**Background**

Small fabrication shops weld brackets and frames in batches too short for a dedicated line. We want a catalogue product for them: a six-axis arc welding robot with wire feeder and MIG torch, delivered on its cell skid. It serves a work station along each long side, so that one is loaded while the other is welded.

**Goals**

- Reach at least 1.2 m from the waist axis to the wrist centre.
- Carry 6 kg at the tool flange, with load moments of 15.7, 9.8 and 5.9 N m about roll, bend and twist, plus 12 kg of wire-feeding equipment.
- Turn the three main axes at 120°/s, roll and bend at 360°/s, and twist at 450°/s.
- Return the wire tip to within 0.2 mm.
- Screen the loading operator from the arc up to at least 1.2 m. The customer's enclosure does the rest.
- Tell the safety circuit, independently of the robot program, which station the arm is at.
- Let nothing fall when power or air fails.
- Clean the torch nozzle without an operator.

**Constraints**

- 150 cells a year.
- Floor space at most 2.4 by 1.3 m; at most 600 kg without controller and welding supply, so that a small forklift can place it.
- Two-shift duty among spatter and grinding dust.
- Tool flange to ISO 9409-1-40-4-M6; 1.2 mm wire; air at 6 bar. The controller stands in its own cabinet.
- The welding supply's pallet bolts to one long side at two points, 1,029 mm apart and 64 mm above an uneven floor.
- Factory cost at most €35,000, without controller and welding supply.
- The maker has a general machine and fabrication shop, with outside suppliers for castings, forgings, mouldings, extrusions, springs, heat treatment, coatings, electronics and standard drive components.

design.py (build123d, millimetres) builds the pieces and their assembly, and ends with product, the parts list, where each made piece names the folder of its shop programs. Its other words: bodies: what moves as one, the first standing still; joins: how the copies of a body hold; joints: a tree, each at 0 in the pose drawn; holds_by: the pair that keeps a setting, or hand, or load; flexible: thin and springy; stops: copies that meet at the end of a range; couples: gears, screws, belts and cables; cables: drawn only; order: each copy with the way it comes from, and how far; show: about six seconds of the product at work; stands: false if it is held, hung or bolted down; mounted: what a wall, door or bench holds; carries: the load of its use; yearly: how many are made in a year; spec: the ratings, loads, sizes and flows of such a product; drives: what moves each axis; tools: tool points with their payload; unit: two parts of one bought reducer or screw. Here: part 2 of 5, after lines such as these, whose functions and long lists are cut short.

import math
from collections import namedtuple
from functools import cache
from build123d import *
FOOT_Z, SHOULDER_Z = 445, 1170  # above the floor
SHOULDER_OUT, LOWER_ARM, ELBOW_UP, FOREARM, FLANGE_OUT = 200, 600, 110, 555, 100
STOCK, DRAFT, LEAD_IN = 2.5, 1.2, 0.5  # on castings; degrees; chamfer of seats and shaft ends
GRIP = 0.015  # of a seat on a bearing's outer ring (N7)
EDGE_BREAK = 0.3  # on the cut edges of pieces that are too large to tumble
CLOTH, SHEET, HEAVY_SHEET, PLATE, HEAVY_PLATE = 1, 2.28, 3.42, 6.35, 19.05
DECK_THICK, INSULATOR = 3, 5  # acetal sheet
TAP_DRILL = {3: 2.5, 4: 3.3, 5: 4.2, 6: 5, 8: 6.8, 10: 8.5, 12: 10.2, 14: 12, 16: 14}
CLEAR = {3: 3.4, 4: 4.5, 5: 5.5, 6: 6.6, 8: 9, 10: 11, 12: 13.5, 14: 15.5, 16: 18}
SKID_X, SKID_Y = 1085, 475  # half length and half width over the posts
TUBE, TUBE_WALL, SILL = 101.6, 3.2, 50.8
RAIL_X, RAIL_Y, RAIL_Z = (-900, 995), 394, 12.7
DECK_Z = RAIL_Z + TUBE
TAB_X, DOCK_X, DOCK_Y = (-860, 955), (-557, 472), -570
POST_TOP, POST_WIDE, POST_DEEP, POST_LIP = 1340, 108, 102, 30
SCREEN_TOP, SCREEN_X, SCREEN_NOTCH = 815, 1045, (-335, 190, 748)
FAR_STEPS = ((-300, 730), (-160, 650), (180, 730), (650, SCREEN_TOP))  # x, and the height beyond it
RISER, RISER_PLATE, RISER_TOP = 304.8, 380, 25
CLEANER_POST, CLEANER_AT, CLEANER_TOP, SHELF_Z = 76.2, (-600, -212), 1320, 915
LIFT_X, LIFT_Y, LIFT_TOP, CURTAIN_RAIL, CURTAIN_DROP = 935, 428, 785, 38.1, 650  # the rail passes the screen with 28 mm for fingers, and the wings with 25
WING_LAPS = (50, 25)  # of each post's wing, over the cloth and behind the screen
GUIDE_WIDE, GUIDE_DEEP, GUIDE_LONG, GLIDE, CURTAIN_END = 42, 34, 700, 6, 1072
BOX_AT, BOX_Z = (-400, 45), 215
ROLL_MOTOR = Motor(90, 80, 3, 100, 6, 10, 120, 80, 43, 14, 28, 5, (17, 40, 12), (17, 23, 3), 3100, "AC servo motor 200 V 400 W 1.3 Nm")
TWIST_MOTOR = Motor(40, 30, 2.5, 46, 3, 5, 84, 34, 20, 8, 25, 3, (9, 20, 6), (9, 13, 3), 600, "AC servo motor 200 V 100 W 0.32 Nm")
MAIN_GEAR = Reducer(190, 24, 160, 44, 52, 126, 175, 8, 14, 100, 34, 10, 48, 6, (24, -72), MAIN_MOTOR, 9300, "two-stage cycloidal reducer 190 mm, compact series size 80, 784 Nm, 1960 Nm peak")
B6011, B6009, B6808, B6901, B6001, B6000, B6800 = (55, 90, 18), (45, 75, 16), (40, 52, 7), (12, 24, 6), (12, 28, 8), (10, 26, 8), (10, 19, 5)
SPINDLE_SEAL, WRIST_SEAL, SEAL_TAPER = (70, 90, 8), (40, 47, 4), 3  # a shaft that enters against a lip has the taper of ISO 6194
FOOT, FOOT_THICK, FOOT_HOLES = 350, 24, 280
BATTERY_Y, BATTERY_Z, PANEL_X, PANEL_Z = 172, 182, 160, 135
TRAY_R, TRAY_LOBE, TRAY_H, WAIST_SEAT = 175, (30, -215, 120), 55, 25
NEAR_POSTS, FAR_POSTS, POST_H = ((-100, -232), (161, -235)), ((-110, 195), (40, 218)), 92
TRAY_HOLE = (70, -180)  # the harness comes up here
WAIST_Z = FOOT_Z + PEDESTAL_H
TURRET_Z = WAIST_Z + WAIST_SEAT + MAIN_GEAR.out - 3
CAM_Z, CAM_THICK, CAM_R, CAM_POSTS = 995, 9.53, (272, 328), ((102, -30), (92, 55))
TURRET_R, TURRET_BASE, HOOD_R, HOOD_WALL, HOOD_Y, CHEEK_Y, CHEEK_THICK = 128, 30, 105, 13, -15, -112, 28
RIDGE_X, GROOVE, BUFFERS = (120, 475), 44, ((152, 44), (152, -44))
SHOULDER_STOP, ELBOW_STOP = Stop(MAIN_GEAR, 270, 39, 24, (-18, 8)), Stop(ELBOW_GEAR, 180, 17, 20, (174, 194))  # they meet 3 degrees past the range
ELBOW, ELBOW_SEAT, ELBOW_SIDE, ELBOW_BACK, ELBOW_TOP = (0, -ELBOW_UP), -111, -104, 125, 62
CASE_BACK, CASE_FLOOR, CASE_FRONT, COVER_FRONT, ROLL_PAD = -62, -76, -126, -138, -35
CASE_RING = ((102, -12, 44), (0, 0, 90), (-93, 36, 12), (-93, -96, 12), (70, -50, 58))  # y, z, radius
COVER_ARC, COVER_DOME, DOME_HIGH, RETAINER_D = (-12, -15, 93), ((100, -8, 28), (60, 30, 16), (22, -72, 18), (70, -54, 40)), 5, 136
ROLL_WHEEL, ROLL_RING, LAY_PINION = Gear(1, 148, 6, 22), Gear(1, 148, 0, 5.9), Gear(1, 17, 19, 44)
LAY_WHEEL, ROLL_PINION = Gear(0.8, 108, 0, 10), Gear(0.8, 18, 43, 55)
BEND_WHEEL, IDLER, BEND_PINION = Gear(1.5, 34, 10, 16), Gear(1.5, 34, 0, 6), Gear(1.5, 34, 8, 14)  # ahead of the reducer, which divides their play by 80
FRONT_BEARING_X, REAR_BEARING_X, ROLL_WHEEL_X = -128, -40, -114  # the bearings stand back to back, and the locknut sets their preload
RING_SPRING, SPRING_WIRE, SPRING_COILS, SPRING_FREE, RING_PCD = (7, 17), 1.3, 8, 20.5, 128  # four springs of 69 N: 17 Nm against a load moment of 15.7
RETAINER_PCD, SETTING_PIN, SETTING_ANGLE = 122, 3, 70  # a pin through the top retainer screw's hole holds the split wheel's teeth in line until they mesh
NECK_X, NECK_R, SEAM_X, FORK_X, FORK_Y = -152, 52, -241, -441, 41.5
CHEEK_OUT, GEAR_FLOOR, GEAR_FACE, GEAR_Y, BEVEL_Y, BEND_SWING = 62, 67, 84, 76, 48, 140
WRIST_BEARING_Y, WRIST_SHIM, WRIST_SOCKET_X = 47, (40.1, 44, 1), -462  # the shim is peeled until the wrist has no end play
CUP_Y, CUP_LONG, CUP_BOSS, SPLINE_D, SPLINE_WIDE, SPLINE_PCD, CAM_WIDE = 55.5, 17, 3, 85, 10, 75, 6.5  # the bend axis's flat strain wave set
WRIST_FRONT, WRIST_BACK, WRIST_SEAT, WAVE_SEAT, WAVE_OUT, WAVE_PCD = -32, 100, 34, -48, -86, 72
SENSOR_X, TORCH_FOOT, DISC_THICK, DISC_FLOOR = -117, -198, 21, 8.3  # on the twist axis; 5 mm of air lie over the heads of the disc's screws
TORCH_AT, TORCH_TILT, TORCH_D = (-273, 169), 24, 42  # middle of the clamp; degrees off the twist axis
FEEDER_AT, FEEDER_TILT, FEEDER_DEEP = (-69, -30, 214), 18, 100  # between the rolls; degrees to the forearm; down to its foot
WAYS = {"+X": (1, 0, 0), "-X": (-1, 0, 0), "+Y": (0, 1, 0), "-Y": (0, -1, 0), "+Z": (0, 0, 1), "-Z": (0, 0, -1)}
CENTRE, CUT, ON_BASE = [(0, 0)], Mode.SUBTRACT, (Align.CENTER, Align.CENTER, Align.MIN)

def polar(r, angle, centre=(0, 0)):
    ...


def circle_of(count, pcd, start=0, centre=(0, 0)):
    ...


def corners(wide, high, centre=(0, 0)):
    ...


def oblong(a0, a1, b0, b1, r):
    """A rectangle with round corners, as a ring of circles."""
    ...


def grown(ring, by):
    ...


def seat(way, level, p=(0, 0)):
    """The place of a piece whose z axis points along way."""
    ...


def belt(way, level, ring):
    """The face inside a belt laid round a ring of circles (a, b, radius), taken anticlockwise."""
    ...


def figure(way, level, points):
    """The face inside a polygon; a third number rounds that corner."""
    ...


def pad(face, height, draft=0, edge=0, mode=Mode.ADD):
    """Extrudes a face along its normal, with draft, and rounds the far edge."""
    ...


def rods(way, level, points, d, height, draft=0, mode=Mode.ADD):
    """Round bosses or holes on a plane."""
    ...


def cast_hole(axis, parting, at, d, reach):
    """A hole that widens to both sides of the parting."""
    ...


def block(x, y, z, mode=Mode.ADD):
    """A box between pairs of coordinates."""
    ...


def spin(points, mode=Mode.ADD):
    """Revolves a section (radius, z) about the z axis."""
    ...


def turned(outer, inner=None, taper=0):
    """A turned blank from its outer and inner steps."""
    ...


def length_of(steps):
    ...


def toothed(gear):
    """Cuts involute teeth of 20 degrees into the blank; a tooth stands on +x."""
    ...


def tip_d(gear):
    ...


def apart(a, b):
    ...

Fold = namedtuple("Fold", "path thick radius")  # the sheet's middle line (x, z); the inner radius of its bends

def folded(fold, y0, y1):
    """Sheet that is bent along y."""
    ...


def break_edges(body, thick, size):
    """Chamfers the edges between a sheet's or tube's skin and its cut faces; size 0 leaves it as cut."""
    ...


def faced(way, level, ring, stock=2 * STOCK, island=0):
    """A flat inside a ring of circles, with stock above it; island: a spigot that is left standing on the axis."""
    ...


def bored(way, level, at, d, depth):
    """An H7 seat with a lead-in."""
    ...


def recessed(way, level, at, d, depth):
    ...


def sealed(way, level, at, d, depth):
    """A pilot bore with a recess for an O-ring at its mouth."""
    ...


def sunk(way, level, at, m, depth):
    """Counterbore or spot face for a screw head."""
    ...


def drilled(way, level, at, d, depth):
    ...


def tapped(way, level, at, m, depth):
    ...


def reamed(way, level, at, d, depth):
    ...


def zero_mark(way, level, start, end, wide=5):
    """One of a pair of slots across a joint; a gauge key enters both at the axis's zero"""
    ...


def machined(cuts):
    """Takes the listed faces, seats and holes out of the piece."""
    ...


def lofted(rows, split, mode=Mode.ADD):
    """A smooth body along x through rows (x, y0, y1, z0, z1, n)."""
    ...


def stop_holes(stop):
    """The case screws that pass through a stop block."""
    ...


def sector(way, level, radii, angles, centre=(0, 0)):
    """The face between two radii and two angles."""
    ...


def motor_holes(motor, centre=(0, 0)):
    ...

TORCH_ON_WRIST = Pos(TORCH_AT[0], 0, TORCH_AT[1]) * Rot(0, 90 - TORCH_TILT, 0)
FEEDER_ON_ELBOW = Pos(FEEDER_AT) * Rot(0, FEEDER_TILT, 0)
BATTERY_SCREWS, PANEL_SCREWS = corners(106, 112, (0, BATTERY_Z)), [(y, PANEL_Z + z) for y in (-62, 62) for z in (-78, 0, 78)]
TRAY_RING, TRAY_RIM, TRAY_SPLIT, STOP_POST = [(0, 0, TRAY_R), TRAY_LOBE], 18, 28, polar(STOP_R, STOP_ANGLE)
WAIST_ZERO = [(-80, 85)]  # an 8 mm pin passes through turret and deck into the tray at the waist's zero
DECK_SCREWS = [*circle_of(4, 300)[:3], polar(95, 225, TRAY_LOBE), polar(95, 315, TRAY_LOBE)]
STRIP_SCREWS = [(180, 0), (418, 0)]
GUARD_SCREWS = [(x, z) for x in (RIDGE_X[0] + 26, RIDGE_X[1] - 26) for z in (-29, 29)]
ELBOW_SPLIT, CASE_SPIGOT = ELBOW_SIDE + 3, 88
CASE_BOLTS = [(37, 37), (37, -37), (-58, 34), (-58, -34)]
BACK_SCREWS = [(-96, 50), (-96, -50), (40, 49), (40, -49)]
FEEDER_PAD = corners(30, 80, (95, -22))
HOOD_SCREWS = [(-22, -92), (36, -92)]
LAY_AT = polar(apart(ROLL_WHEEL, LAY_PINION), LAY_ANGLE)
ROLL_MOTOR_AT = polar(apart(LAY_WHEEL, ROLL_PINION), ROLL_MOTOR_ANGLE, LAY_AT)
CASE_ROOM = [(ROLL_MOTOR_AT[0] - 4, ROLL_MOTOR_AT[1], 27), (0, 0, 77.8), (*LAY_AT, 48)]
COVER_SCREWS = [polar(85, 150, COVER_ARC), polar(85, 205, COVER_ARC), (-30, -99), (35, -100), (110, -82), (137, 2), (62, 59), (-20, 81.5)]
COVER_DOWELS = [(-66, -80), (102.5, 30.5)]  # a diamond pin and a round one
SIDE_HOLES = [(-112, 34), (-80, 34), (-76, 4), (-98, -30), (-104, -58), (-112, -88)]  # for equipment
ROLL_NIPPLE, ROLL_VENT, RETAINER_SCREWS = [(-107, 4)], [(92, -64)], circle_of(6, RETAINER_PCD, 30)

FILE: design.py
GEAR_CASE_CUTS = [
    faced("+X", ROLL_PAD, [(*ROLL_MOTOR_AT, 62)], 16), faced("+X", REAR_BEARING_X + B6009[2], [(0, 0, 52)]), faced("+X", CASE_BACK, oblong(-118, 59.5, -70, 74, 10), 42, CASE_SPIGOT - 0.04),
    faced("+X", CASE_BACK - 17, oblong(-125, -79, -125, -52, 10), 20),
    *sealed("+X", ROLL_PAD, [ROLL_MOTOR_AT], ROLL_MOTOR.pilot, 5), tapped("+X", ROLL_PAD, motor_holes(ROLL_MOTOR, ROLL_MOTOR_AT), 6, 14),
    recessed("+X", ROLL_PAD - 5, [ROLL_MOTOR_AT], 34, 40), drilled("+X", CASE_BACK, CASE_BOLTS, CLEAR[6], 16),
    bored("+X", REAR_BEARING_X + B6009[2], CENTRE, B6009[1] - GRIP, B6009[2]), recessed("+X", REAR_BEARING_X, CENTRE, 68, 13),
    faced("-X", CASE_FRONT, grown(CASE_RING, 10)), recessed("-X", CASE_FLOOR - 2, CENTRE, 78, 26),
    recessed("-X", CASE_FLOOR - 2, [LAY_AT], 36, 2.5), bored("-X", CASE_FLOOR + 0.5, [LAY_AT], B6001[1], 7.8), recessed("-X", CASE_FLOOR + 8.3, [LAY_AT], 22, 1),
    sunk("-X", CASE_FLOOR - 2, CASE_BOLTS, 6, 8), tapped("-X", CASE_FRONT, COVER_SCREWS, 5, 14), reamed("-X", CASE_FRONT, COVER_DOWELS, 5.98, 10),
    sunk("-Y", -107, SIDE_HOLES, 8, 4), tapped("-Y", -103, SIDE_HOLES, 6, 12), faced("-Y", -91, [(*ROLL_NIPPLE[0], 11), (*polar(13, 55, ROLL_NIPPLE[0]), 11)], 16), tapped("-Y", -91, ROLL_NIPPLE, 6, 17)]


def gear_case_body():
    """The roll gears' grease room, with the rear bearing's spigot and the motor's pad on its back; parted at the back."""
    y, z = ROLL_MOTOR_AT
    with BuildPart() as body:
        pad(belt("-X", CASE_BACK - 1, grown(CASE_RING, 1)), CASE_BACK - 1 - CASE_FRONT + STOCK, DRAFT)
        pad(belt("+X", CASE_BACK - 1, [(24, -28, 32), (24, 32, 32), (-84, 36, 18), (-84, -42, 18)]), 1 + STOCK, 10)
        rods("+X", CASE_BACK - 1, CENTRE, CASE_SPIGOT + 7, 39 + STOCK, DRAFT)
        pad(belt("+X", CASE_BACK - 1, oblong(y - 46.5, y + 46.5, z - 46.5, z + 46.5, 12)), ROLL_PAD + STOCK - CASE_BACK + 1, DRAFT)
        pad(belt("+X", CASE_FRONT - 3, grown(CASE_ROOM, 0.5)), CASE_FLOOR - CASE_FRONT + 2, DRAFT, 3, CUT)
        cast_hole("X", CASE_BACK - 1, (0, 0), 61, 44)
    return body.part


def make_gear_case():
    with BuildPart() as part:
        add(gear_case_body())
        machined(GEAR_CASE_CUTS)
    return part.part


CASE_COVER_CUTS = [
    faced("+X", FRONT_BEARING_X + B6011[2] + 2.5, [(0, 0, 60)]), faced("+X", CASE_FRONT, grown(CASE_RING, 10), 22, 102), recessed("+X", FRONT_BEARING_X + B6011[2] + 2.5, CENTRE, 82, 3.5),
    bored("+X", CASE_FRONT, [LAY_AT], B6001[1] - GRIP, B6001[2]), bored("+X", CASE_FRONT, [ROLL_MOTOR_AT], B6000[1] - GRIP, B6000[2]), recessed("+X", CASE_FRONT - 8, [LAY_AT, ROLL_MOTOR_AT], 22, 1),
    drilled("+X", CASE_FRONT, COVER_SCREWS, CLEAR[5], 14), reamed("+X", CASE_FRONT, COVER_DOWELS, 6, 7), sunk("-X", COVER_FRONT - 1, COVER_SCREWS, 5, 4),
    recessed("-X", COVER_FRONT - DOME_HIGH - 1, CENTRE, RETAINER_D + 2, DOME_HIGH + 2), bored("-X", COVER_FRONT + 1, CENTRE, B6011[1] - GRIP, FRONT_BEARING_X + B6011[2] - COVER_FRONT - 1),
    tapped("-X", COVER_FRONT + 1, RETAINER_SCREWS, 4, 7), drilled("-X", COVER_FRONT + 1, RETAINER_SCREWS[1:2], TAP_DRILL[4], CASE_FRONT - COVER_FRONT),
    sunk("-X", COVER_FRONT - DOME_HIGH - 1, ROLL_VENT, 8, DOME_HIGH + 4), tapped("-X", COVER_FRONT + 3, ROLL_VENT, 6, 12)]


def case_cover_body():
    """Round about the roll wheel, and raised over the lay shaft and the pinion."""
    with BuildPart() as body:
        pad(belt("-X", CASE_FRONT + STOCK, [*CASE_RING[:2], COVER_ARC, CASE_RING[-1]]), CASE_FRONT + STOCK - COVER_FRONT, DRAFT, 3)
        loft([belt("-X", COVER_FRONT, COVER_DOME), belt("-X", COVER_FRONT - DOME_HIGH, grown(COVER_DOME, -10))])
        rods("-X", COVER_FRONT, CENTRE, RETAINER_D + 1, 1.5, 10)
        rods("+X", CASE_FRONT + STOCK, CENTRE, 108, FRONT_BEARING_X + B6011[2] + 2.5 - CASE_FRONT, 2)
        cast_hole("X", CASE_FRONT + STOCK, (0, 0), 75, 20)
    return body.part


def make_case_cover():
    with BuildPart() as part:
        add(case_cover_body())
        machined(CASE_COVER_CUTS)
    return part.part


BEND = (-FOREARM, 0)
IDLERS_AT = [(-FOREARM + apart(BEND_WHEEL, IDLER) + k * apart(IDLER, IDLER), 0) for k in (0, 1)]
BEVEL_AT = (IDLERS_AT[1][0] + apart(IDLER, BEND_PINION), 0)
BEVEL_TAPS = [(x, z) for x in (-21, 10) for z in (-23, 23)]
BEVEL_SCREWS = [(BEVEL_AT[0] + x, z) for x, z in BEVEL_TAPS]
NECK_SCREWS, NECK_DOWEL = circle_of(8, 82, 22.5), [(0, 41)]
GEAR_COVER_RING = [(-320, -37, 14), (-320, 37, 14), (*BEND, 51)]
GEAR_ROOM = [(-336, -27, 12), (-336, 27, 12), (*BEND, SPLINE_D / 2 - 1)]
GEAR_COVER_SCREWS = [*((x, z) for x in (-410, -485) for z in (-46.5, 46.5)), *(polar(46.5, angle, BEND) for angle in (115, 245, 180)), (-315, 20), (-315, -20)]
SPLINE_SCREWS, WRIST_SOCKET_SCREWS = circle_of(12, SPLINE_PCD, 15), [(0, -22), (0, 22)]
BEND_ZERO = 60  # a 6 mm pin passes through the cheek into the wrist when that stands straight
CABLE_COVER_SCREWS = [(x, z) for x in (-253, -416) for z in (-42, 42)]
NECK_ROWS = [(NECK_X + 5, -52, 52, -52, 52, 2), (-172, -56, 54, -51.5, 51.5, 2.2), (-197, -72, 58, -51, 51, 3), (-221, -85, 62, -51, 51, 4.5), (SEAM_X - 4, -89, 64, -51, 51, 6)]
SPLINE_Y = CUP_Y + CUP_LONG - SPLINE_WIDE
SPLINE_TAPS = tapped("+Y", SPLINE_Y, [(x - FOREARM, z) for x, z in SPLINE_SCREWS], 3, 8)


def seal_seat(way):
    """Behind a wrist bearing: the seal's bore, and the shoulder that it stops on."""
    out, (bore, d, wide) = sum(WAYS[way]), WRIST_SEAL
    return [bored(way, out * WRIST_BEARING_Y, [BEND], d, wide + 0.2), recessed(way, out * (WRIST_BEARING_Y - wide - 0.2), [BEND], bore + 2, 3)]


FOREARM_CUTS = [
    faced("+Y", GEAR_FACE, oblong(-620, -270, -64, 64, 10)), faced("+Y", GEAR_FLOOR, GEAR_ROOM, GEAR_FACE - GEAR_FLOOR),
    bored("+Y", GEAR_FACE, [BEND], SPLINE_D, GEAR_FACE - SPLINE_Y), recessed("+Y", SPLINE_Y, [BEND], 66, SPLINE_Y - WRIST_BEARING_Y - B6808[2]),
    bored("+Y", WRIST_BEARING_Y + B6808[2], [BEND], B6808[1] - GRIP, B6808[2]), *seal_seat("+Y"), bored("+Y", GEAR_FLOOR, [BEVEL_AT], 36, 23),
    reamed("+Y", GEAR_FLOOR, IDLERS_AT, 11.97, 15.5),
    drilled("+Y", GEAR_FLOOR, BEVEL_SCREWS, CLEAR[5], 23), tapped("+Y", GEAR_FACE, GEAR_COVER_SCREWS, 4, 10),
    faced("-Y", -CHEEK_OUT, oblong(-620, SEAM_X, -70, 70, 10), 30), bored("-Y", -CHEEK_OUT, [BEND], B6808[1] - GRIP, CHEEK_OUT - WRIST_BEARING_Y), *seal_seat("-Y"),
    reamed("-Y", -CHEEK_OUT, [(BEND_ZERO - FOREARM, 0)], 6, 22), tapped("-Y", -CHEEK_OUT, [(WRIST_SOCKET_X, z) for _, z in WRIST_SOCKET_SCREWS], 4, 10),
    faced("-Y", BEVEL_Y, oblong(BEVEL_AT[0] - 30, BEVEL_AT[0] + 34, -33, 33, 10), 4), tapped("-Y", -CHEEK_OUT, CABLE_COVER_SCREWS, 5, 12),
    faced("+X", NECK_X, [(0, 0, 62)], 8), bored("+X", NECK_X, CENTRE, 60, 6), tapped("+X", NECK_X, NECK_SCREWS, 6, 17), reamed("+X", NECK_X, NECK_DOWEL, 6, 9)]


def forearm_body():
    """A round neck that swells into a box and ends in a fork; parted at z = 0."""
    tip, near, far = -FOREARM - NECK_R - 6, -CHEEK_OUT - STOCK - 1, GEAR_FACE + STOCK + 1
    plan = [(SEAM_X + 2, near), (SEAM_X + 2, 60, 6), (-304, far, 20), (tip, far), (tip, FORK_Y - 0.5), (FORK_X, FORK_Y - 0.5, 10), (FORK_X, 0.5 - FORK_Y, 10), (tip, 0.5 - FORK_Y), (tip, near)]
    with BuildPart() as body:
        for way in ("+Z", "-Z"):
            pad(figure(way, 0, plan), NECK_R + 1, DRAFT)
        with BuildPart(mode=Mode.INTERSECT):
            pad(belt("+Y", 0, [(-200, 0, NECK_R), (*BEND, NECK_R)]), 100)
            pad(figure("-Y", 0, [(-200, -NECK_R), (-200, NECK_R), (-445, NECK_R, 60), (-500, 43, 60), (-FOREARM - 43, 43, 42.5), (-FOREARM - 43, -43, 42.5), (-500, -43, 60), (-445, -NECK_R, 60)]), 100)
        with Locations(*(Pos(-FOREARM, 0, 0) * Rot(0, angle - 90, 0) * Pos(0, 0, 80) for angle in (-BEND_SWING, BEND_SWING))):
            Cylinder(FORK_Y - 1.5, 90, align=ON_BASE, mode=CUT)  # room for the collision sensor at both ends of the swing
        lofted(NECK_ROWS, "Z")
        pad(figure("+Y", -60, [(NECK_X + 3, -60), (NECK_X + 4.6, 0), (NECK_X + 3, 60), (NECK_X + 9, 60), (NECK_X + 9, -60)]), 120, mode=CUT)  # draft on both ends of the neck
        pad(figure("-Y", near + 1.4, [(SEAM_X - 2, -60), (SEAM_X - 3.6, 0), (SEAM_X - 2, 60), (SEAM_X - 9, 60), (SEAM_X - 7.4, 0), (SEAM_X - 9, -60)]), 40, mode=CUT)
    return body.part


def forearm_room(prints=10):
    """Room for the bend motor, open through the neck and to the cable side, and the gear room in the other cheek"""
    with BuildPart() as room:
        pad(belt("+Y", -52, oblong(FORK_X + 8, SEAM_X - 4, -43, 43, 22)), 104, edge=5)
        pad(belt("-Y", 56, oblong(FORK_X + 2, BEVEL_AT[0] + 30, -31, 31, 4)), 56 - BEVEL_Y + STOCK, mode=CUT)
        pad(belt("-Y", -50, oblong(FORK_X + 8, SEAM_X - 8, -35, 35, 10)), 16 + prints)
        with Locations(seat("+X", SEAM_X - 10)):
            Cone(42, 27, 64, align=ON_BASE)
        rods("+X", SEAM_X + 50, CENTRE, 54, NECK_X - SEAM_X - 50 + prints)
        pad(belt("+Y", GEAR_FLOOR + STOCK, grown(GEAR_ROOM, -STOCK)), GEAR_FACE - GEAR_FLOOR + prints)
    return room.part


def make_forearm():
    with BuildPart() as part:
        add(forearm_body())
        add(forearm_room(), mode=CUT)
        machined([*FOREARM_CUTS, SPLINE_TAPS])
    return part.part


GREASE_PLUGS = [(-345, 28), (-345, -28), (-522, 0)]
GEAR_COVER_CUTS = [faced("-Y", GEAR_FACE, grown(GEAR_COVER_RING, 10)), sunk("+Y", GEAR_FACE + 10, GEAR_COVER_SCREWS, 4, 5), drilled("+Y", GEAR_FACE + 5, GEAR_COVER_SCREWS, CLEAR[4], 6),
                   sunk("+Y", GEAR_FACE + 10, GREASE_PLUGS, 10, 3), tapped("+Y", GEAR_FACE + 7, GREASE_PLUGS, 8, 10)]


def gear_cover_body():
    with BuildPart() as body:
        pad(belt("+Y", GEAR_FACE - STOCK, grown(GEAR_COVER_RING, 1)), 9 + STOCK, DRAFT, 4)
    return body.part


def make_gear_cover():
    with BuildPart() as part:
        add(gear_cover_body())
        machined(GEAR_COVER_CUTS)
        chamfer(part.faces().sort_by(Axis.Y)[0].outer_wire().edges(), EDGE_BREAK)
    return part.part


CABLE_COVER_CUTS = [faced("+Y", -CHEEK_OUT, oblong(-612, -230, -62, 62, 10)), sunk("-Y", -92, CABLE_COVER_SCREWS, 6, 13), drilled("-Y", -79, CABLE_COVER_SCREWS, CLEAR[5], 18)]


def cable_cover_rim(inset):
    high, low, tip, back = NECK_R - inset, 43 - inset, -FOREARM - 43 + inset, SEAM_X - 2 - inset
    return figure("-Y", STOCK - CHEEK_OUT, [(back, -high, 13 - inset), (back, high, 13 - inset), (-435, high, 60), (-490, low, 60), (tip, low, low - 1), (tip, -low, low - 1), (-490, -low, 60), (-435, -high, 60)])


def cable_cover_body():
    """The dome over the wrist leads on the forearm's near side."""
    with BuildPart() as body:
        pad(cable_cover_rim(0), 29 + STOCK, DRAFT, 11)
    return body.part


def cable_cover_room():
    with BuildPart() as room:
        pad(cable_cover_rim(4.5), 24.5 + STOCK, DRAFT, 7)
        rods("+Y", -90, CABLE_COVER_SCREWS, 18, 32, 2, CUT)
    return room.part


def make_cable_cover():
    with BuildPart() as part:
        add(cable_cover_body())
        add(cable_cover_room(), mode=CUT)
        machined(CABLE_COVER_CUTS)
    return part.part


HUB_SCREWS, TRUNNION_SCREWS, WAVE_SCREWS = circle_of(6, 29), circle_of(4, 31, 45), circle_of(8, WAVE_PCD, 22.5)
WHEEL_DOWEL, WHEEL_SCREWS, WRIST_SIDE = circle_of(1, 29, 90), circle_of(4, 30), FORK_Y - 2  # spigots centre hub and flexspline, and one diamond pin clocks them
WRIST_HOUSING_CUTS = [
    faced("-X", WRIST_FRONT, [(0, 0, 68)]), bored("-X", WRIST_FRONT, CENTRE, 60, 5), tapped("-X", WRIST_FRONT, WAVE_SCREWS, 4, 12),
    bored("+Y", WRIST_SIDE, CENTRE, B6808[0], WRIST_SIDE - WRIST_SEAT), tapped("+Y", WRIST_SEAT, HUB_SCREWS, 5, 12.5), reamed("+Y", WRIST_SEAT, [(x, -y) for x, y in WHEEL_DOWEL], 4.98, 6),
    bored("-Y", -WRIST_SIDE, CENTRE, B6808[0], WRIST_SIDE - WRIST_SEAT), tapped("-Y", -WRIST_SEAT, TRUNNION_SCREWS, 4, 11), reamed("-Y", -WRIST_SIDE, [(BEND_ZERO, 0)], 6, 8)]


def wrist_housing_body():
    """A tapered hood over the twist motor; parted at y = 0."""
    side = [(WRIST_FRONT - 16, -46, 11), (8, -46, 100), (WRIST_BACK, -36, 16), (WRIST_BACK, 36, 16), (8, 46, 100), (WRIST_FRONT - 16, 46, 11)]
    with BuildPart() as body:
        for way in ("+Y", "-Y"):
            pad(figure(way, 0, side), WRIST_SIDE, 2, 9)
        pad(figure("+Z", -60, [(WRIST_FRONT - 2, -50), (WRIST_FRONT - 4, 0), (WRIST_FRONT - 2, 50), (-60, 50), (-60, -50)]), 120, mode=CUT)
    return body.part


def wrist_housing_room(prints=10):
    """Room for the twist motor, and the groove and hole through which its flying leads are drawn as it goes in"""
    with BuildPart() as room:
        pad(belt("+X", WRIST_FRONT - prints, oblong(-26, 24, -24, 24, 9)), WRIST_BACK - 9 - WRIST_FRONT + prints, edge=5)
        rods("-Y", -20, CENTRE, 21, 15 + prints, DRAFT)
        rods("+X", WRIST_FRONT - prints, [(-21, 0)], 17, prints - WRIST_FRONT)
    return room.part


def make_wrist_housing():
    with BuildPart() as part:
        add(wrist_housing_body())
        add(wrist_housing_room(), mode=CUT)
        machined(WRIST_HOUSING_CUTS)
    return part.part


# ================================================================ turned pieces and gears; steps are (diameter, length) from z = 0
# Shafts, gears and spacers inside the gear cases
SPINDLE = ([(59.97, 4), (2 * NECK_R, 12), (SPINDLE_SEAL[0], 11), (64, 1), (55.01, 22), (50.04, 22), (44.99, 57), (45, 17)], [(30, 146)])  # the thread runs on under the rear bearing
SPINDLE_X, SPINDLE_THREAD, SPINDLE_KEY = NECK_X - 4, (45, 1.5, 146, 129.5), (14, 9, 20, 61)  # thread d, pitch, from, to; key wide, high, long, z
LAY_SHAFT = ([(11.99, 8), (14.4, 11), (tip_d(LAY_PINION), 25), (14.03, 14), (12.01, 8)], None)
LAY_KEY = (5, 5, 12, 51)
ROLL_WHEEL_BLANK = ([(111.96, 6), (tip_d(ROLL_WHEEL), 16), (70, 8)], [(106, 8), (50, 22)])
ROLL_RING_BLANK = ([(tip_d(ROLL_RING), ROLL_RING.end)], [(112, ROLL_RING.end)])
LAY_WHEEL_BLANK = ([(tip_d(LAY_WHEEL), 10), (22, 4)], [(14, 14)])
PINION_JOURNAL = B6000[2] + 1  # the hub seats on the motor shaft's shoulder; the journal's shoulder passes the lay wheel, and keeps the outboard bearing in the cover
ROLL_PINION_BLANK = ([(9.99, PINION_JOURNAL), (11.9, ROLL_PINION.start - PINION_JOURNAL), (tip_d(ROLL_PINION), 12), (12, 11), (18, 2), (26, 27)], [(0, 70.5), (14.01, 24.5)])
BEND_HUB = ([(39.99, 20), (43, 1.5), (19.98, 2.5), (12.5, 8), (9.99, 13.6)], None)
BEND_WHEEL_BLANK = ([(23.98, CAM_WIDE), (38, 3.5), (tip_d(BEND_WHEEL), 6)], [(B6800[1] - GRIP, 5), (17, 3.5), (B6800[1] - GRIP, 7.5)])
IDLER_LIP = 1.2  # it lies between the bearing and the gear cover, and so keeps the idler in mesh both ways
IDLER_BLANK = ([(tip_d(IDLER), 6), (27, IDLER_LIP)], [(B6901[1] - GRIP, 6), (21.5, IDLER_LIP)])
BEND_PINION_BLANK = ([(22, 8), (tip_d(BEND_PINION), 6)], [(12.01, 14)])
IDLER_SPACER = ([(15.5, GEAR_Y - GEAR_FLOOR)], [(12.2, GEAR_Y - GEAR_FLOOR)])
IDLER_PIN = ([(12, 30), (15.5, 1.6)], None)
TRUNNION = ([(39.99, 21), (44, 6)], [(20, 27)])
WAVE_ADAPTER = ([(59.97, 3), (80, WRIST_FRONT - WAVE_SEAT)], [(TWIST_MOTOR.pilot, 14), (48, 5)])
TOOL_FLANGE = ([(56, 8), (49.98, 6)], [(20, 8), (25, 6)])  # ISO 9409-1-40-4-M6
SENSOR_DISC = ([(76, DISC_THICK)], [(50.02, 4), (16, DISC_THICK - 4)])
CAM_POST = ([(30, CAM_Z - TURRET_Z - TURRET_BASE)], [(11, CAM_Z - TURRET_Z - TURRET_BASE)])
POINTER_RELIEF = 2
POINTER = [(0, -10), (3.2, -10), (4, -9.2), (4, -POINTER_RELIEF), (3.1, -POINTER_RELIEF), (3.1, 0), (6, 0), (6, 26), (0.5, 38), (0, 38)]
KEYWAYS = {"roll wheel": (14, 28.8), "lay wheel": (5, 9.3), "roll pinion": (5, 9.3), "bend pinion": (4, 7.8)}  # for DIN 6885 keys: width, and depth from the axis


def key_seat(key, r):
    wide, high, long, z = key
    return faced("+X", r - 0.625 * high, [(0, z - (long - wide) / 2, wide / 2), (0, z + (long - wide) / 2, wide / 2)], 0.625 * high + 0.2)


def keyway(name, start=-1):
    wide, reach = KEYWAYS[name]
    block((0, reach), (-wide / 2, wide / 2), (start, start + 60), CUT)


def spring_pockets(way, level):
    """Half of each spring's pocket. It is 1 mm too long at one end, the wheel's and the ring's at opposite ends."""
    d, long = RING_SPRING
    pocket = oblong(RING_PCD / 2 - 5.2, RING_PCD / 2 + 5.2, -long / 2 - (way == "-Z"), long / 2 + (way == "+Z"), 1.7)
    return [faced(way, level - (d / 2 + 0.1) * sum(WAYS[way]), [(*polar(y, turn + 90, polar(x, turn)), r) for x, y, r in pocket], d / 2 + 0.1) for turn in range(0, 360, 90)]


FLANGE_SCREWS, FLANGE_HOLES, SENSOR_SCREWS = [polar(19, a + b) for a in (90, 270) for b in (-15, 15)], circle_of(4, 40, 45), circle_of(4, 63)
FLANGE_DOWEL, SENSOR_DOWEL, RING_SCREWS = [(20, 0)], [polar(31.5, 20)], circle_of(4, RING_PCD, 45)
SETTING_HOLES = circle_of(4, RETAINER_PCD, SETTING_ANGLE)  # the teeth of wheel and ring are timed to these; the ring has four, so it fits at each quarter turn
PINION_KEYWAY = 72.8  # it runs out into a cross hole
SPINDLE_CUTS = [drilled("-Z", 4, NECK_SCREWS, CLEAR[6], 13), reamed("-Z", 4, NECK_DOWEL, 6, 8), sunk("+Z", 16, NECK_SCREWS, 6, 6), key_seat(SPINDLE_KEY, 25),  # the blind hole shuts the dowel in
                zero_mark("+X", NECK_R, (0, 11), (0, 17))]
IDLER_PIN_CUTS = [tapped("+Z", length_of(IDLER_PIN[0]), CENTRE, 5, 8)]  # for a puller
LAY_SHAFT_CUTS = [key_seat(LAY_KEY, 7)]
ROLL_PINION_CUTS = [tapped("+Y", 13, [(0, 79), (0, 89)], 5, 8), drilled("+X", 13, [(0, PINION_KEYWAY)], 6, 7)]
ROLL_WHEEL_CUTS = [*spring_pockets("-Z", ROLL_WHEEL.start), tapped("-Z", ROLL_WHEEL.start, RING_SCREWS, 5, 11), reamed("-Z", ROLL_WHEEL.start, SETTING_HOLES[:1], SETTING_PIN, 6)]
ROLL_RING_CUTS = [*spring_pockets("+Z", ROLL_RING.end), drilled("+Z", ROLL_RING.end, RING_SCREWS, CLEAR[6], 7), reamed("+Z", ROLL_RING.end, SETTING_HOLES, SETTING_PIN, 7)]
BEND_HUB_CUTS = [drilled("-Z", 0, HUB_SCREWS, CLEAR[5], 22), reamed("-Z", 0, WHEEL_DOWEL, 5, 22), tapped("+Z", length_of(BEND_HUB[0]), CENTRE, 4, 9)]
BEND_WHEEL_CUTS = [sunk("+Z", BEND_WHEEL.end, WHEEL_SCREWS, 3, 3.5), drilled("+Z", BEND_WHEEL.end - 3.5, WHEEL_SCREWS, CLEAR[3], 6.5)]
TRUNNION_CUTS = [drilled("+Z", length_of(TRUNNION[0]), TRUNNION_SCREWS, CLEAR[4], 28)]
WAVE_ADAPTER_CUTS = [drilled("-Z", 3, WAVE_SCREWS, CLEAR[4], 17), tapped("-Z", 0, motor_holes(TWIST_MOTOR), 3, 9)]
TOOL_FLANGE_CUTS = [sunk("+Z", 14, FLANGE_SCREWS, 4, 6), drilled("+Z", 8, FLANGE_SCREWS, CLEAR[4], 9), tapped("+Z", 14, FLANGE_HOLES, 6, 16), reamed("+Z", 14, FLANGE_DOWEL, 6, 8),
                    zero_mark("-X", -28, (0, -1), (0, 4))]
SENSOR_DISC_CUTS = [sunk("+Z", DISC_THICK, FLANGE_HOLES, 8, DISC_THICK - DISC_FLOOR), drilled("+Z", DISC_FLOOR, FLANGE_HOLES, CLEAR[6], 5), tapped("+Z", DISC_THICK, SENSOR_SCREWS, 5, 13.5),
                    reamed("+Z", DISC_THICK, SENSOR_DOWEL, 4, 8), drilled("-Z", 4, FLANGE_DOWEL, 6, 8.2)]


def make_spindle():
    with BuildPart() as part:
        turned(*SPINDLE)
        machined(SPINDLE_CUTS)
    return part.part


def make_lay_shaft():
    with BuildPart() as part:
        turned(*LAY_SHAFT)
        machined(LAY_SHAFT_CUTS)
        toothed(LAY_PINION)
    return part.part


def make_roll_wheel():
    with BuildPart() as part:
        turned(*ROLL_WHEEL_BLANK)
        keyway("roll wheel")
        machined(ROLL_WHEEL_CUTS)
        toothed(ROLL_WHEEL)
    return part.part


def make_roll_ring():
    """The loose half of the split wheel; its springs turn it against the back of the pinion's teeth, so the mesh has no play."""
    with BuildPart() as part:
        turned(*ROLL_RING_BLANK)
        machined(ROLL_RING_CUTS)
        toothed(ROLL_RING)
    return part.part


def make_ring_spring():
    d, long = RING_SPRING
    with BuildPart() as part:
        rods("+Z", 0, CENTRE, d, long)
        rods("+Z", 0, CENTRE, d - 2 * SPRING_WIRE, long, mode=CUT)
    return part.part


def make_lay_wheel():
    with BuildPart() as part:
        turned(*LAY_WHEEL_BLANK)
        keyway("lay wheel")
        toothed(LAY_WHEEL)
    return part.part


def make_roll_pinion():
    with BuildPart() as part:
        turned(*ROLL_PINION_BLANK)
        machined(ROLL_PINION_CUTS)
        keyway("roll pinion", PINION_KEYWAY)
        toothed(ROLL_PINION)
    return part.part


def make_bend_wheel():
    with BuildPart() as part:
        turned(*BEND_WHEEL_BLANK)
        machined(BEND_WHEEL_CUTS)
        toothed(BEND_WHEEL)
    return part.part


def make_idler():
    with BuildPart() as part:
        turned(*IDLER_BLANK)
        toothed(IDLER)
    return part.part


def make_bend_pinion():
    with BuildPart() as part:
        turned(*BEND_PINION_BLANK)
        keyway("bend pinion")
        toothed(BEND_PINION)
    return part.part


def make_bend_hub():
    """The wrist's driven journal; the flexspline is screwed to it, and the bend wheel runs on its stub."""
    with BuildPart() as part:
        turned(*BEND_HUB, SEAL_TAPER)
        machined(BEND_HUB_CUTS)
    return part.part


def make_idler_spacer():
    with BuildPart() as part:
        turned(*IDLER_SPACER)
    return part.part


def make_idler_pin():
    with BuildPart() as part:
        turned(*IDLER_PIN)
        machined(IDLER_PIN_CUTS)
    return part.part


def make_cam_post():
    with BuildPart() as part:
        turned(CAM_POST[0])
        rods("+Z", 0, CENTRE, *CAM_POST[1][0], mode=CUT)
    return part.part


def make_trunnion():
    with BuildPart() as part:
        turned(*TRUNNION, SEAL_TAPER)
        machined(TRUNNION_CUTS)
    return part.part


def make_wave_adapter():
    with BuildPart() as part:
        turned(*WAVE_ADAPTER)
        machined(WAVE_ADAPTER_CUTS)
    return part.part


def make_tool_flange():
    with BuildPart() as part:
        turned(*TOOL_FLANGE)
        machined(TOOL_FLANGE_CUTS)
    return part.part


def make_sensor_disc():
    with BuildPart() as part:
        turned(*SENSOR_DISC)
        machined(SENSOR_DISC_CUTS)
    return part.part


def stop_block(stop):
    g = stop.gear
    pad(sector("+Z", 0, (g.pcd / 2 - g.screw, g.pcd / 2 + g.screw), (-stop.half, stop.half)), stop.thick)
    machined(stop_block_cuts(stop))


def stop_block_cuts(stop):
    return [drilled("+Z", stop.thick, [polar(stop.gear.pcd / 2, math.degrees(math.atan2(y, x)) - stop.at) for x, y in stop_holes(stop)], CLEAR[stop.gear.screw], stop.thick + 1)]

def make_shoulder_stop():
    with BuildPart() as part:
        stop_block(SHOULDER_STOP)
    return part.part


def make_elbow_stop():
    with BuildPart() as part:
        stop_block(ELBOW_STOP)
    return part.part


def make_pointer():
    """The point on which the wire tip is taught."""
    with BuildPart() as part:
        spin(POINTER)
    return part.part


# ================================================================ torch holder
def on_wrist(points):
    """Points (x, z) of the torch's frame, in the wrist's."""
    return [(p.X, p.Z) for p in ((TORCH_ON_WRIST * Pos(x, 0, z)).position for x, z in points)]


TORCH_ARM_THICK, TORCH_ARM_BOLTS = 12.7, [(0, -8), (0, 8)]
LUG_HOLES, LUG_END, LUG_THICK, CLAMP_SCREWS, CLAMP_HIGH = [(41, -10), (55, 10)], 62, 10, corners(54, 26), 44
FOOT_DOWELS, LUG_DOWELS = [(0, -17), (0, 17)], [(x, -z) for x, z in LUG_HOLES]  # a diamond pin and a round one each; with the index pin in the clamp's bore they keep the tool point
TORCH_ARM = [(TORCH_FOOT, -23), (TORCH_FOOT, 42, 30), (-244, 145, 3), (-275, 131, 3), (-262, 102, 40), (-216, 24, 12), (-216, -23, 3)]
TORCH_ARM_CUTS = [tapped("+Y", TORCH_ARM_THICK / 2, on_wrist(LUG_HOLES), 6, TORCH_ARM_THICK + 2), reamed("+Y", TORCH_ARM_THICK / 2, on_wrist(LUG_DOWELS), 3.98, 8),
                  drilled("+X", TORCH_FOOT, TORCH_ARM_BOLTS, CLEAR[6], 19), reamed("+X", TORCH_FOOT, FOOT_DOWELS, 3.98, 8)]
CLAMP_HALF = [(0.5, -33), (12, -33, 2), (14, -22, 7), (29, -13, 8)]
TORCH_CLAMP_CUTS = [tapped("-X", 0.5, CLAMP_SCREWS, 5, 15), reamed("-X", TORCH_D / 2 - 0.2, CENTRE, 4, 5.2),
                    drilled("+Y", TORCH_ARM_THICK / 2 + LUG_THICK, LUG_HOLES, CLEAR[6], LUG_THICK + 1), reamed("+Y", TORCH_ARM_THICK / 2 + LUG_THICK, LUG_DOWELS, 4, LUG_THICK + 1)]
CLAMP_CAP_CUTS = [sunk("+X", 18, CLAMP_SCREWS, 5, 8.5), drilled("+X", 9.5, CLAMP_SCREWS, CLEAR[5], 10)]


def make_torch_arm():
    with BuildPart() as part:
        pad(figure("+Y", -TORCH_ARM_THICK / 2, TORCH_ARM), TORCH_ARM_THICK)
        machined(TORCH_ARM_CUTS)
    return part.part


def make_torch_clamp():
    lug = TORCH_ARM_THICK / 2
    with BuildPart() as part:
        pad(figure("+Z", -CLAMP_HIGH / 2, [*CLAMP_HALF, (29, lug, 6.5), (LUG_END, lug), (LUG_END, lug + LUG_THICK, 2), (22, lug + LUG_THICK, 8), (14, 22, 7), (12, 33, 2), (0.5, 33)]), CLAMP_HIGH)
        Cylinder(TORCH_D / 2, CLAMP_HIGH, mode=CUT)
        machined(TORCH_CLAMP_CUTS)
    return part.part


def make_clamp_cap():
    with BuildPart() as part:
        pad(figure("+Z", -CLAMP_HIGH / 2, CLAMP_HALF + [(x, -y, *r) for x, y, *r in CLAMP_HALF[::-1]]), CLAMP_HIGH)
        Cylinder(TORCH_D / 2, CLAMP_HIGH, mode=CUT)
        machined(CLAMP_CAP_CUTS)
    return part.part


# ================================================================ sheet and plate on the robot
def holes(points, d):
    """Holes in the open sketch."""
    with Locations(*points):
        Circle(d / 2, mode=CUT)


POWER_SOCKET, SIGNAL_SOCKET, SHELL_HOLES = (-23, PANEL_Z - 46), (28, PANEL_Z - 46), 44.45  # MIL-DTL-5015, shell 32
GLANDS, BOARD_SCREWS = [(y, PANEL_Z + 52) for y in (-24, 24)], corners(80, 28, (0, PANEL_Z))
BOARD, BOARD_OFF, PANEL_EARTH = (90, 38, 1.6), 10, [(0, PANEL_Z + 28)]
BACK_GLANDS = [(y, z) for y in (-20, 14) for z in (-24, 24)]


def make_connector_panel():
    with BuildPart() as part:
        with BuildSketch():
            add(belt("+Z", 0, oblong(-71, 71, PANEL_Z - 90, PANEL_Z + 90, 6)))
            holes(PANEL_SCREWS, CLEAR[5])
            holes(PANEL_EARTH, CLEAR[6])
            holes([POWER_SOCKET], 45)
            holes(corners(SHELL_HOLES, SHELL_HOLES, POWER_SOCKET), CLEAR[4])
            holes([SIGNAL_SOCKET], 32.4)
            holes(GLANDS, 25.4)
            holes(BOARD_SCREWS, 4.2)
        extrude(amount=SHEET)
    return part.part


def make_battery_board():
    with BuildPart() as part:
        with BuildSketch():
            Rectangle(*BOARD[:2])
            holes([(y, z - PANEL_Z) for y, z in BOARD_SCREWS], 3.2)
        extrude(amount=BOARD[2])
    return part.part


def make_back_cover():
    with BuildPart() as part:
        with BuildSketch():
            add(belt("+Z", 0, [(31, -32, 26), (31, 36, 26), (-98, 56, 6), (-98, -53, 6)]))
            holes(BACK_SCREWS, CLEAR[5])
            holes(BACK_GLANDS, 16.4)
        extrude(amount=SHEET)
    return part.part


def make_seal_retainer():
    """Its notch and the spindle's are the roll axis's zero marks."""
    with BuildPart() as part:
        with BuildSketch():
            Circle(RETAINER_D / 2)
            holes(CENTRE, SPINDLE_SEAL[1] - 8)
            holes(RETAINER_SCREWS, CLEAR[4])
            add(belt("+Z", 0, [(NECK_R + 2, 0, 2.5), (RETAINER_D, 0, 2.5)]), mode=CUT)
        extrude(amount=SHEET)
    return part.part


def make_tray_deck():
    """The sheet on which the harness loop slides; it is slit, so that it can be wound off under the turret."""
    with BuildPart() as part:
        with BuildSketch():
            add(belt("+Z", 0, grown(TRAY_RING, -TRAY_RIM - 2)))
            holes(CENTRE, MAIN_GEAR.d + 8)
            holes([TRAY_HOLE], 44)
            holes(WAIST_ZERO, 12)
            holes(DECK_SCREWS, CLEAR[5])
            Rectangle(TRAY_R, 2, rotation=45, align=(Align.MIN, Align.CENTER), mode=CUT)
        extrude(amount=DECK_THICK)
    return part.part


def make_harness_strip():
    with BuildPart() as part:
        with BuildSketch():
            add(belt("+Z", 0, oblong(RIDGE_X[0] + 38, RIDGE_X[1] - 38, -26, 26, 3)))
            holes(STRIP_SCREWS, CLEAR[5])
        extrude(amount=SHEET)
    return part.part


GUARD = Fold([(-11, SHEET / 2), (12, SHEET / 2), (34, 14)], SHEET, 2.5)
CABLE_HOOD = Fold([(-12, SHEET / 2), (30, SHEET / 2), (30, -20)], SHEET, 2.5)
BUNDLE_BRACKET = Fold([(-28, 0), (-28, 72), (30, 72)], PLATE, 8)
FEEDER_SEAT = (FEEDER_ON_ELBOW * Pos(0, 0, -FEEDER_DEEP - INSULATOR - PLATE / 2)).position
FEEDER_KNEE = (FEEDER_SEAT.X + (FEEDER_SEAT.Z - ELBOW_TOP - PLATE / 2) / math.tan(math.radians(FEEDER_TILT)), ELBOW_TOP + PLATE / 2)
FEEDER_BRACKET = Fold([(ELBOW_BACK, FEEDER_KNEE[1]), FEEDER_KNEE, polar(225, 180 - FEEDER_TILT, FEEDER_KNEE)], PLATE, 8)
FEEDER_SCREWS = [(x, y) for x in (-62, 96) for y in (30, 80)]


def make_harness_guard():
    """The flared mouth at each end of the harness groove."""
    with BuildPart() as part:
        folded(GUARD, -37, 37)
        rods("+Z", 0, [(0, z) for _, z in GUARD_SCREWS[:2]], CLEAR[5], SHEET, mode=CUT)
    return part.part


def make_cable_hood():
    with BuildPart() as part:
        folded(CABLE_HOOD, HOOD_SCREWS[0][0] - 14, HOOD_SCREWS[1][0] + 14)
        rods("+Z", 0, [(0, x) for x, _ in HOOD_SCREWS], CLEAR[5], SHEET, mode=CUT)
    return part.part


def make_feeder_bracket(edge=EDGE_BREAK):
    with BuildPart() as part:
        folded(FEEDER_BRACKET, -78, 68)
        break_edges(part, PLATE, edge)
        rods("+Z", ELBOW_TOP, FEEDER_PAD, CLEAR[8], PLATE, mode=CUT)
        with Locations(*(FEEDER_ON_ELBOW * Pos(x, y, -FEEDER_DEEP) for x, y in FEEDER_SCREWS)):
            Cylinder(CLEAR[8] / 2, 30, mode=CUT)  # for the insulating bushes
    return part.part


def make_feeder_insulator():
    with BuildPart() as part:
        with BuildSketch():
            add(belt("+Z", 0, oblong(-76, 110, -14, 96, 6)))
            holes(FEEDER_SCREWS, CLEAR[6])
        extrude(amount=INSULATOR)
    return part.part


def make_cam_ring(edge=EDGE_BREAK):
    """An arc behind the turret. With the arm at one station it lies between the switches of the other side, and the pair on the arm's side is clear."""
    with BuildPart() as part:
        with BuildSketch():
            Circle(CAM_R[1])
            add(belt("+Z", 0, oblong(-55, 400, -400, 400, 5)), mode=Mode.INTERSECT)
            with BuildSketch(mode=CUT):
                Circle(CAM_R[0])
                add(figure("+Z", 0, [(160, -300), (160, -85, 20), (74, -50, 16), (74, 75, 16), (160, 110, 20), (160, 300), (340, 300), (340, -300)]), mode=CUT)
            holes(CAM_POSTS, 11.5)
        extrude(amount=CAM_THICK)
        break_edges(part, CAM_THICK, edge)
    return part.part


BUNDLE_SCREWS = [(10, y) for y in (-36, 36)]


def make_bundle_bracket():
    with BuildPart() as part:
        folded(BUNDLE_BRACKET, -70, 110)
        rods("+Z", 60, BUNDLE_SCREWS, CLEAR[6], 20, mode=CUT)
    return part.part


def make_near_switch_plate(edge=EDGE_BREAK):
    with BuildPart() as part:
        with BuildSketch():
            add(figure("+Z", 0, [(-150, -200, 12), (-150, -362, 12), (-60, -362, 12), (-60, -285, 20), (60, -275, 60), (110, -260, 60), (205, -260, 12), (205, -210, 12), (0, -222, 200)]))
            holes(NEAR_POSTS, CLEAR[12])
        extrude(amount=2 * PLATE)
        break_edges(part, 2 * PLATE, edge)
    return part.part


def make_far_switch_plate():
    with BuildPart() as part:
        with BuildSketch():
            add(figure("+Z", 0, [(-165, 150, 14), (-40, 198, 100), (75, 190, 14), (75, 248, 14), (-60, 280, 20), (-60, 362, 12), (-135, 362, 12), (-135, 240, 30), (-172, 210, 14)]))
            holes(FAR_POSTS, CLEAR[12])
        extrude(amount=2 * PLATE)
    return part.part


UPRIGHT_Z = WAIST_Z + POST_H + 2 * PLATE
SWITCH_Z = [CAM_Z + CAM_THICK / 2 + z for z in (-23, 23)]
SWITCH_SCREWS = [(y, z) for z in SWITCH_Z for y in (-9, 9)]


def make_switch_upright():
    gap = CAM_Z + CAM_THICK / 2 - UPRIGHT_Z
    with BuildPart() as part:
        with BuildSketch():
            add(figure("+Z", 0, [(-38, 0), (46, 0), (46, gap + 38, 4), (-38, gap + 38, 4), (-38, gap + 9), (27, gap + 9, 6), (27, gap - 9, 6), (-38, gap - 9)]))
            holes([(y, z - UPRIGHT_Z) for y, z in SWITCH_SCREWS], CLEAR[6])
        extrude(amount=PLATE)
    return part.part


# ================================================================ skid
def square_tube(side, wall, length):
    """Along z from 0."""
    extrude(belt("+Z", 0, oblong(-side / 2, side / 2, -side / 2, side / 2, 2 * wall)), length)
    extrude(belt("+Z", 0, oblong(wall - side / 2, side / 2 - wall, wall - side / 2, side / 2 - wall, wall)), length, mode=CUT)


TUBES = {"rail": (TUBE, TUBE_WALL, RAIL_X[1] - RAIL_X[0]), "cross tube": (TUBE, TUBE_WALL, 2 * RAIL_Y - TUBE), "sill": (SILL, TUBE_WALL, 2 * (SKID_X - HEAVY_SHEET - 6)),
         "dock stub": (76.2, TUBE_WALL, -DOCK_Y - HEAVY_PLATE - RAIL_Y - TUBE / 2), "riser": (RISER, PLATE, FOOT_Z - RISER_TOP - DECK_Z - PLATE),
         "cleaner post": (CLEANER_POST, TUBE_WALL, CLEANER_TOP - DECK_Z - PLATE), "box leg": (SILL, TUBE_WALL, BOX_Z - DECK_Z - 2 * PLATE),
         "curtain rail": (CURTAIN_RAIL, 2, 2 * CURTAIN_END)}
CURTAIN_X, CURTAIN_Z = LIFT_X - 60, LIFT_TOP + CURTAIN_RAIL / 2
WING_X, WING_Z = (CURTAIN_X - WING_LAPS[0], SKID_X - POST_WIDE), (SCREEN_TOP - WING_LAPS[1], POST_TOP)
CURTAIN_SCREWS, CURTAIN_HOLE = [(240 * (k - 3.5), CURTAIN_Z) for k in range(8)], 5  # the strip's holes are wide, as their row is 1.7 m long
CURTAIN_RAIL_CUTS = [*(drilled("+X", CURTAIN_RAIL / 2, [(0, CURTAIN_END + x) for x in (-LIFT_X, LIFT_X)], d, depth) for d, depth in ((CLEAR[8], CURTAIN_RAIL + 1), (16, 4))),
                     tapped("-Y", -CURTAIN_RAIL / 2, [(0, CURTAIN_END + x) for x, _ in CURTAIN_SCREWS], 4, 6)]
GUIDE = Fold([(x, z * (GUIDE_WIDE + SHEET) / 2) for x, z in ((-GUIDE_DEEP, -1), (-SHEET / 2, -1), (-SHEET / 2, 1), (-GUIDE_DEEP, 1))], SHEET, 2.5)
POST = Fold([(-POST_WIDE, HEAVY_SHEET / 2), (-HEAVY_SHEET / 2, HEAVY_SHEET / 2), (-HEAVY_SHEET / 2, POST_DEEP - HEAVY_SHEET / 2), (-POST_LIP, POST_DEEP - HEAVY_SHEET / 2)], HEAVY_SHEET, 3.5)
NEAR_SCREEN = Fold([(DECK_Z + 40, SHEET / 2), (SCREEN_TOP, SHEET / 2), (SCREEN_TOP - 16, 28)], SHEET, 2.5)
RISER_PLATE_CUTS = [tapped("-Z", 0, corners(FOOT_HOLES, FOOT_HOLES), 16, RISER_TOP + 5)]
SKID_EARTH = [(60, -230)]
BED_PLATE_CUTS = [tapped("+Z", PLATE, SKID_EARTH, 6, PLATE + 2.5)]
RISER_CUTS = [faced("+X", RISER / 2 - PLATE - 1, oblong(-105, 105, 25, 275, 20), PLATE + 1)]  # the waist motor comes out here, with the arm left standing
POST_CAP_CUTS = [tapped("+Z", PLATE, CENTRE, 8, PLATE + 3)]
CLEANER_X, CLEANER_Y = CLEANER_AT[0] + CLEANER_POST / 2, -225
CLEANER_SCREWS, BOX_SCREWS = corners(120, 196, (95, 0)), corners(100, 256)
LIFT_SCREWS = [(x, 0) for x in (-30, 30)]
LIFT_PAD_CUTS = [tapped("+Z", 2 * PLATE, LIFT_SCREWS, 6, 2 * PLATE + 2)]


def make_rail(edge=EDGE_BREAK):
    with BuildPart() as part:
        square_tube(*TUBES["rail"])
        break_edges(part, TUBE_WALL, edge)
    return part.part


def make_cross_tube():
    with BuildPart() as part:
        square_tube(*TUBES["cross tube"])
    return part.part


def make_sill():
    with BuildPart() as part:
        square_tube(*TUBES["sill"])
    return part.part


def make_dock_stub():
    with BuildPart() as part:
        square_tube(*TUBES["dock stub"])
    return part.part


def riser_tube():
    with BuildPart() as tube:
        square_tube(*TUBES["riser"])
    return tube.part


def make_riser():
    with BuildPart() as part:
        add(riser_tube())
        machined(RISER_CUTS)
    return part.part


def make_cleaner_post():
    with BuildPart() as part:
        square_tube(*TUBES["cleaner post"])
    return part.part


def make_box_leg():
    with BuildPart() as part:
        square_tube(*TUBES["box leg"])
    return part.part


def make_curtain_rail():
    with BuildPart() as part:
        square_tube(*TUBES["curtain rail"])
        machined(CURTAIN_RAIL_CUTS)
    return part.part


def make_post(edge=EDGE_BREAK):
    """A folded channel at each end of a screen."""
    with BuildPart() as part:
        folded(POST, (DECK_Z - POST_TOP) / 2, (POST_TOP - DECK_Z) / 2)
        break_edges(part, POST.thick, edge)
    return part.part


def make_near_screen(edge=EDGE_BREAK):
    with BuildPart() as part:
        folded(NEAR_SCREEN, -SCREEN_X, SCREEN_X)
        block((SCREEN_NOTCH[2], SCREEN_TOP + 10), (-SCREEN_NOTCH[0], -SCREEN_NOTCH[1]), (-1, 40), CUT)
        break_edges(part, SHEET, edge)
    return part.part


def make_far_screen(edge=EDGE_BREAK):
    top, high = [(-SCREEN_X, SCREEN_TOP, 3)], SCREEN_TOP
    for x, beyond in sorted([*FAR_STEPS]):
        top, high = top + [(x, high, 3), (x, beyond, 3)], beyond
    with BuildPart() as part:
        pad(figure("+Z", 0, top + [(SCREEN_X, high, 3), (SCREEN_X, DECK_Z + 40, 3), (-SCREEN_X, DECK_Z + 40, 3)]), SHEET)
        break_edges(part, SHEET, edge)
    return part.part


def make_curtain():
    """The welding cloth that hangs from a curtain rail, behind a low screen."""
    with BuildPart() as part:
        with BuildSketch():
            add(belt("+Z", 0, oblong(-CURTAIN_X, CURTAIN_X, LIFT_TOP - CURTAIN_DROP, CURTAIN_Z + 12, 4)))
            holes(CURTAIN_SCREWS, CLEAR[4])
        extrude(amount=CLOTH)
    return part.part


def make_curtain_strip(edge=EDGE_BREAK):
    with BuildPart() as part:
        with BuildSketch():
            add(belt("+Z", 0, oblong(-CURTAIN_X, CURTAIN_X, CURTAIN_Z - 12, CURTAIN_Z + 12, 4)))
            holes(CURTAIN_SCREWS, CURTAIN_HOLE)
        extrude(amount=SHEET)
        break_edges(part, SHEET, edge)
    return part.part


def make_curtain_guide(edge=EDGE_BREAK):
    """The channel inside a post in which the rail's end runs."""
    with BuildPart() as part:
        folded(GUIDE, -GUIDE_LONG / 2, GUIDE_LONG / 2)
        break_edges(part, SHEET, edge)
    return part.part


def make_screen_wing(edge=EDGE_BREAK):
    """It closes the slot between a post and the raised cloth."""
    with BuildPart() as part:
        with BuildSketch():
            RectangleRounded(WING_X[1] - WING_X[0], WING_Z[1] - WING_Z[0], 4)
        extrude(amount=SHEET)
        break_edges(part, SHEET, edge)
    return part.part


def make_foot_tab(edge=EDGE_BREAK):
    """A strap under both rails, anchored at each end."""
    with BuildPart() as part:
        with BuildSketch():
            RectangleRounded(90, 1130, 6)
            holes([(0, -510), (0, 510)], 22)
        extrude(amount=RAIL_Z)
        break_edges(part, RAIL_Z, edge)
    return part.part


def make_dock_plate():
    with BuildPart() as part:
        with BuildSketch():
            RectangleRounded(210, 108, 4)
            with GridLocations(160, 0, 2, 1):
                SlotOverall(64, 24, rotation=90, mode=CUT)
        extrude(amount=HEAVY_PLATE)
    return part.part
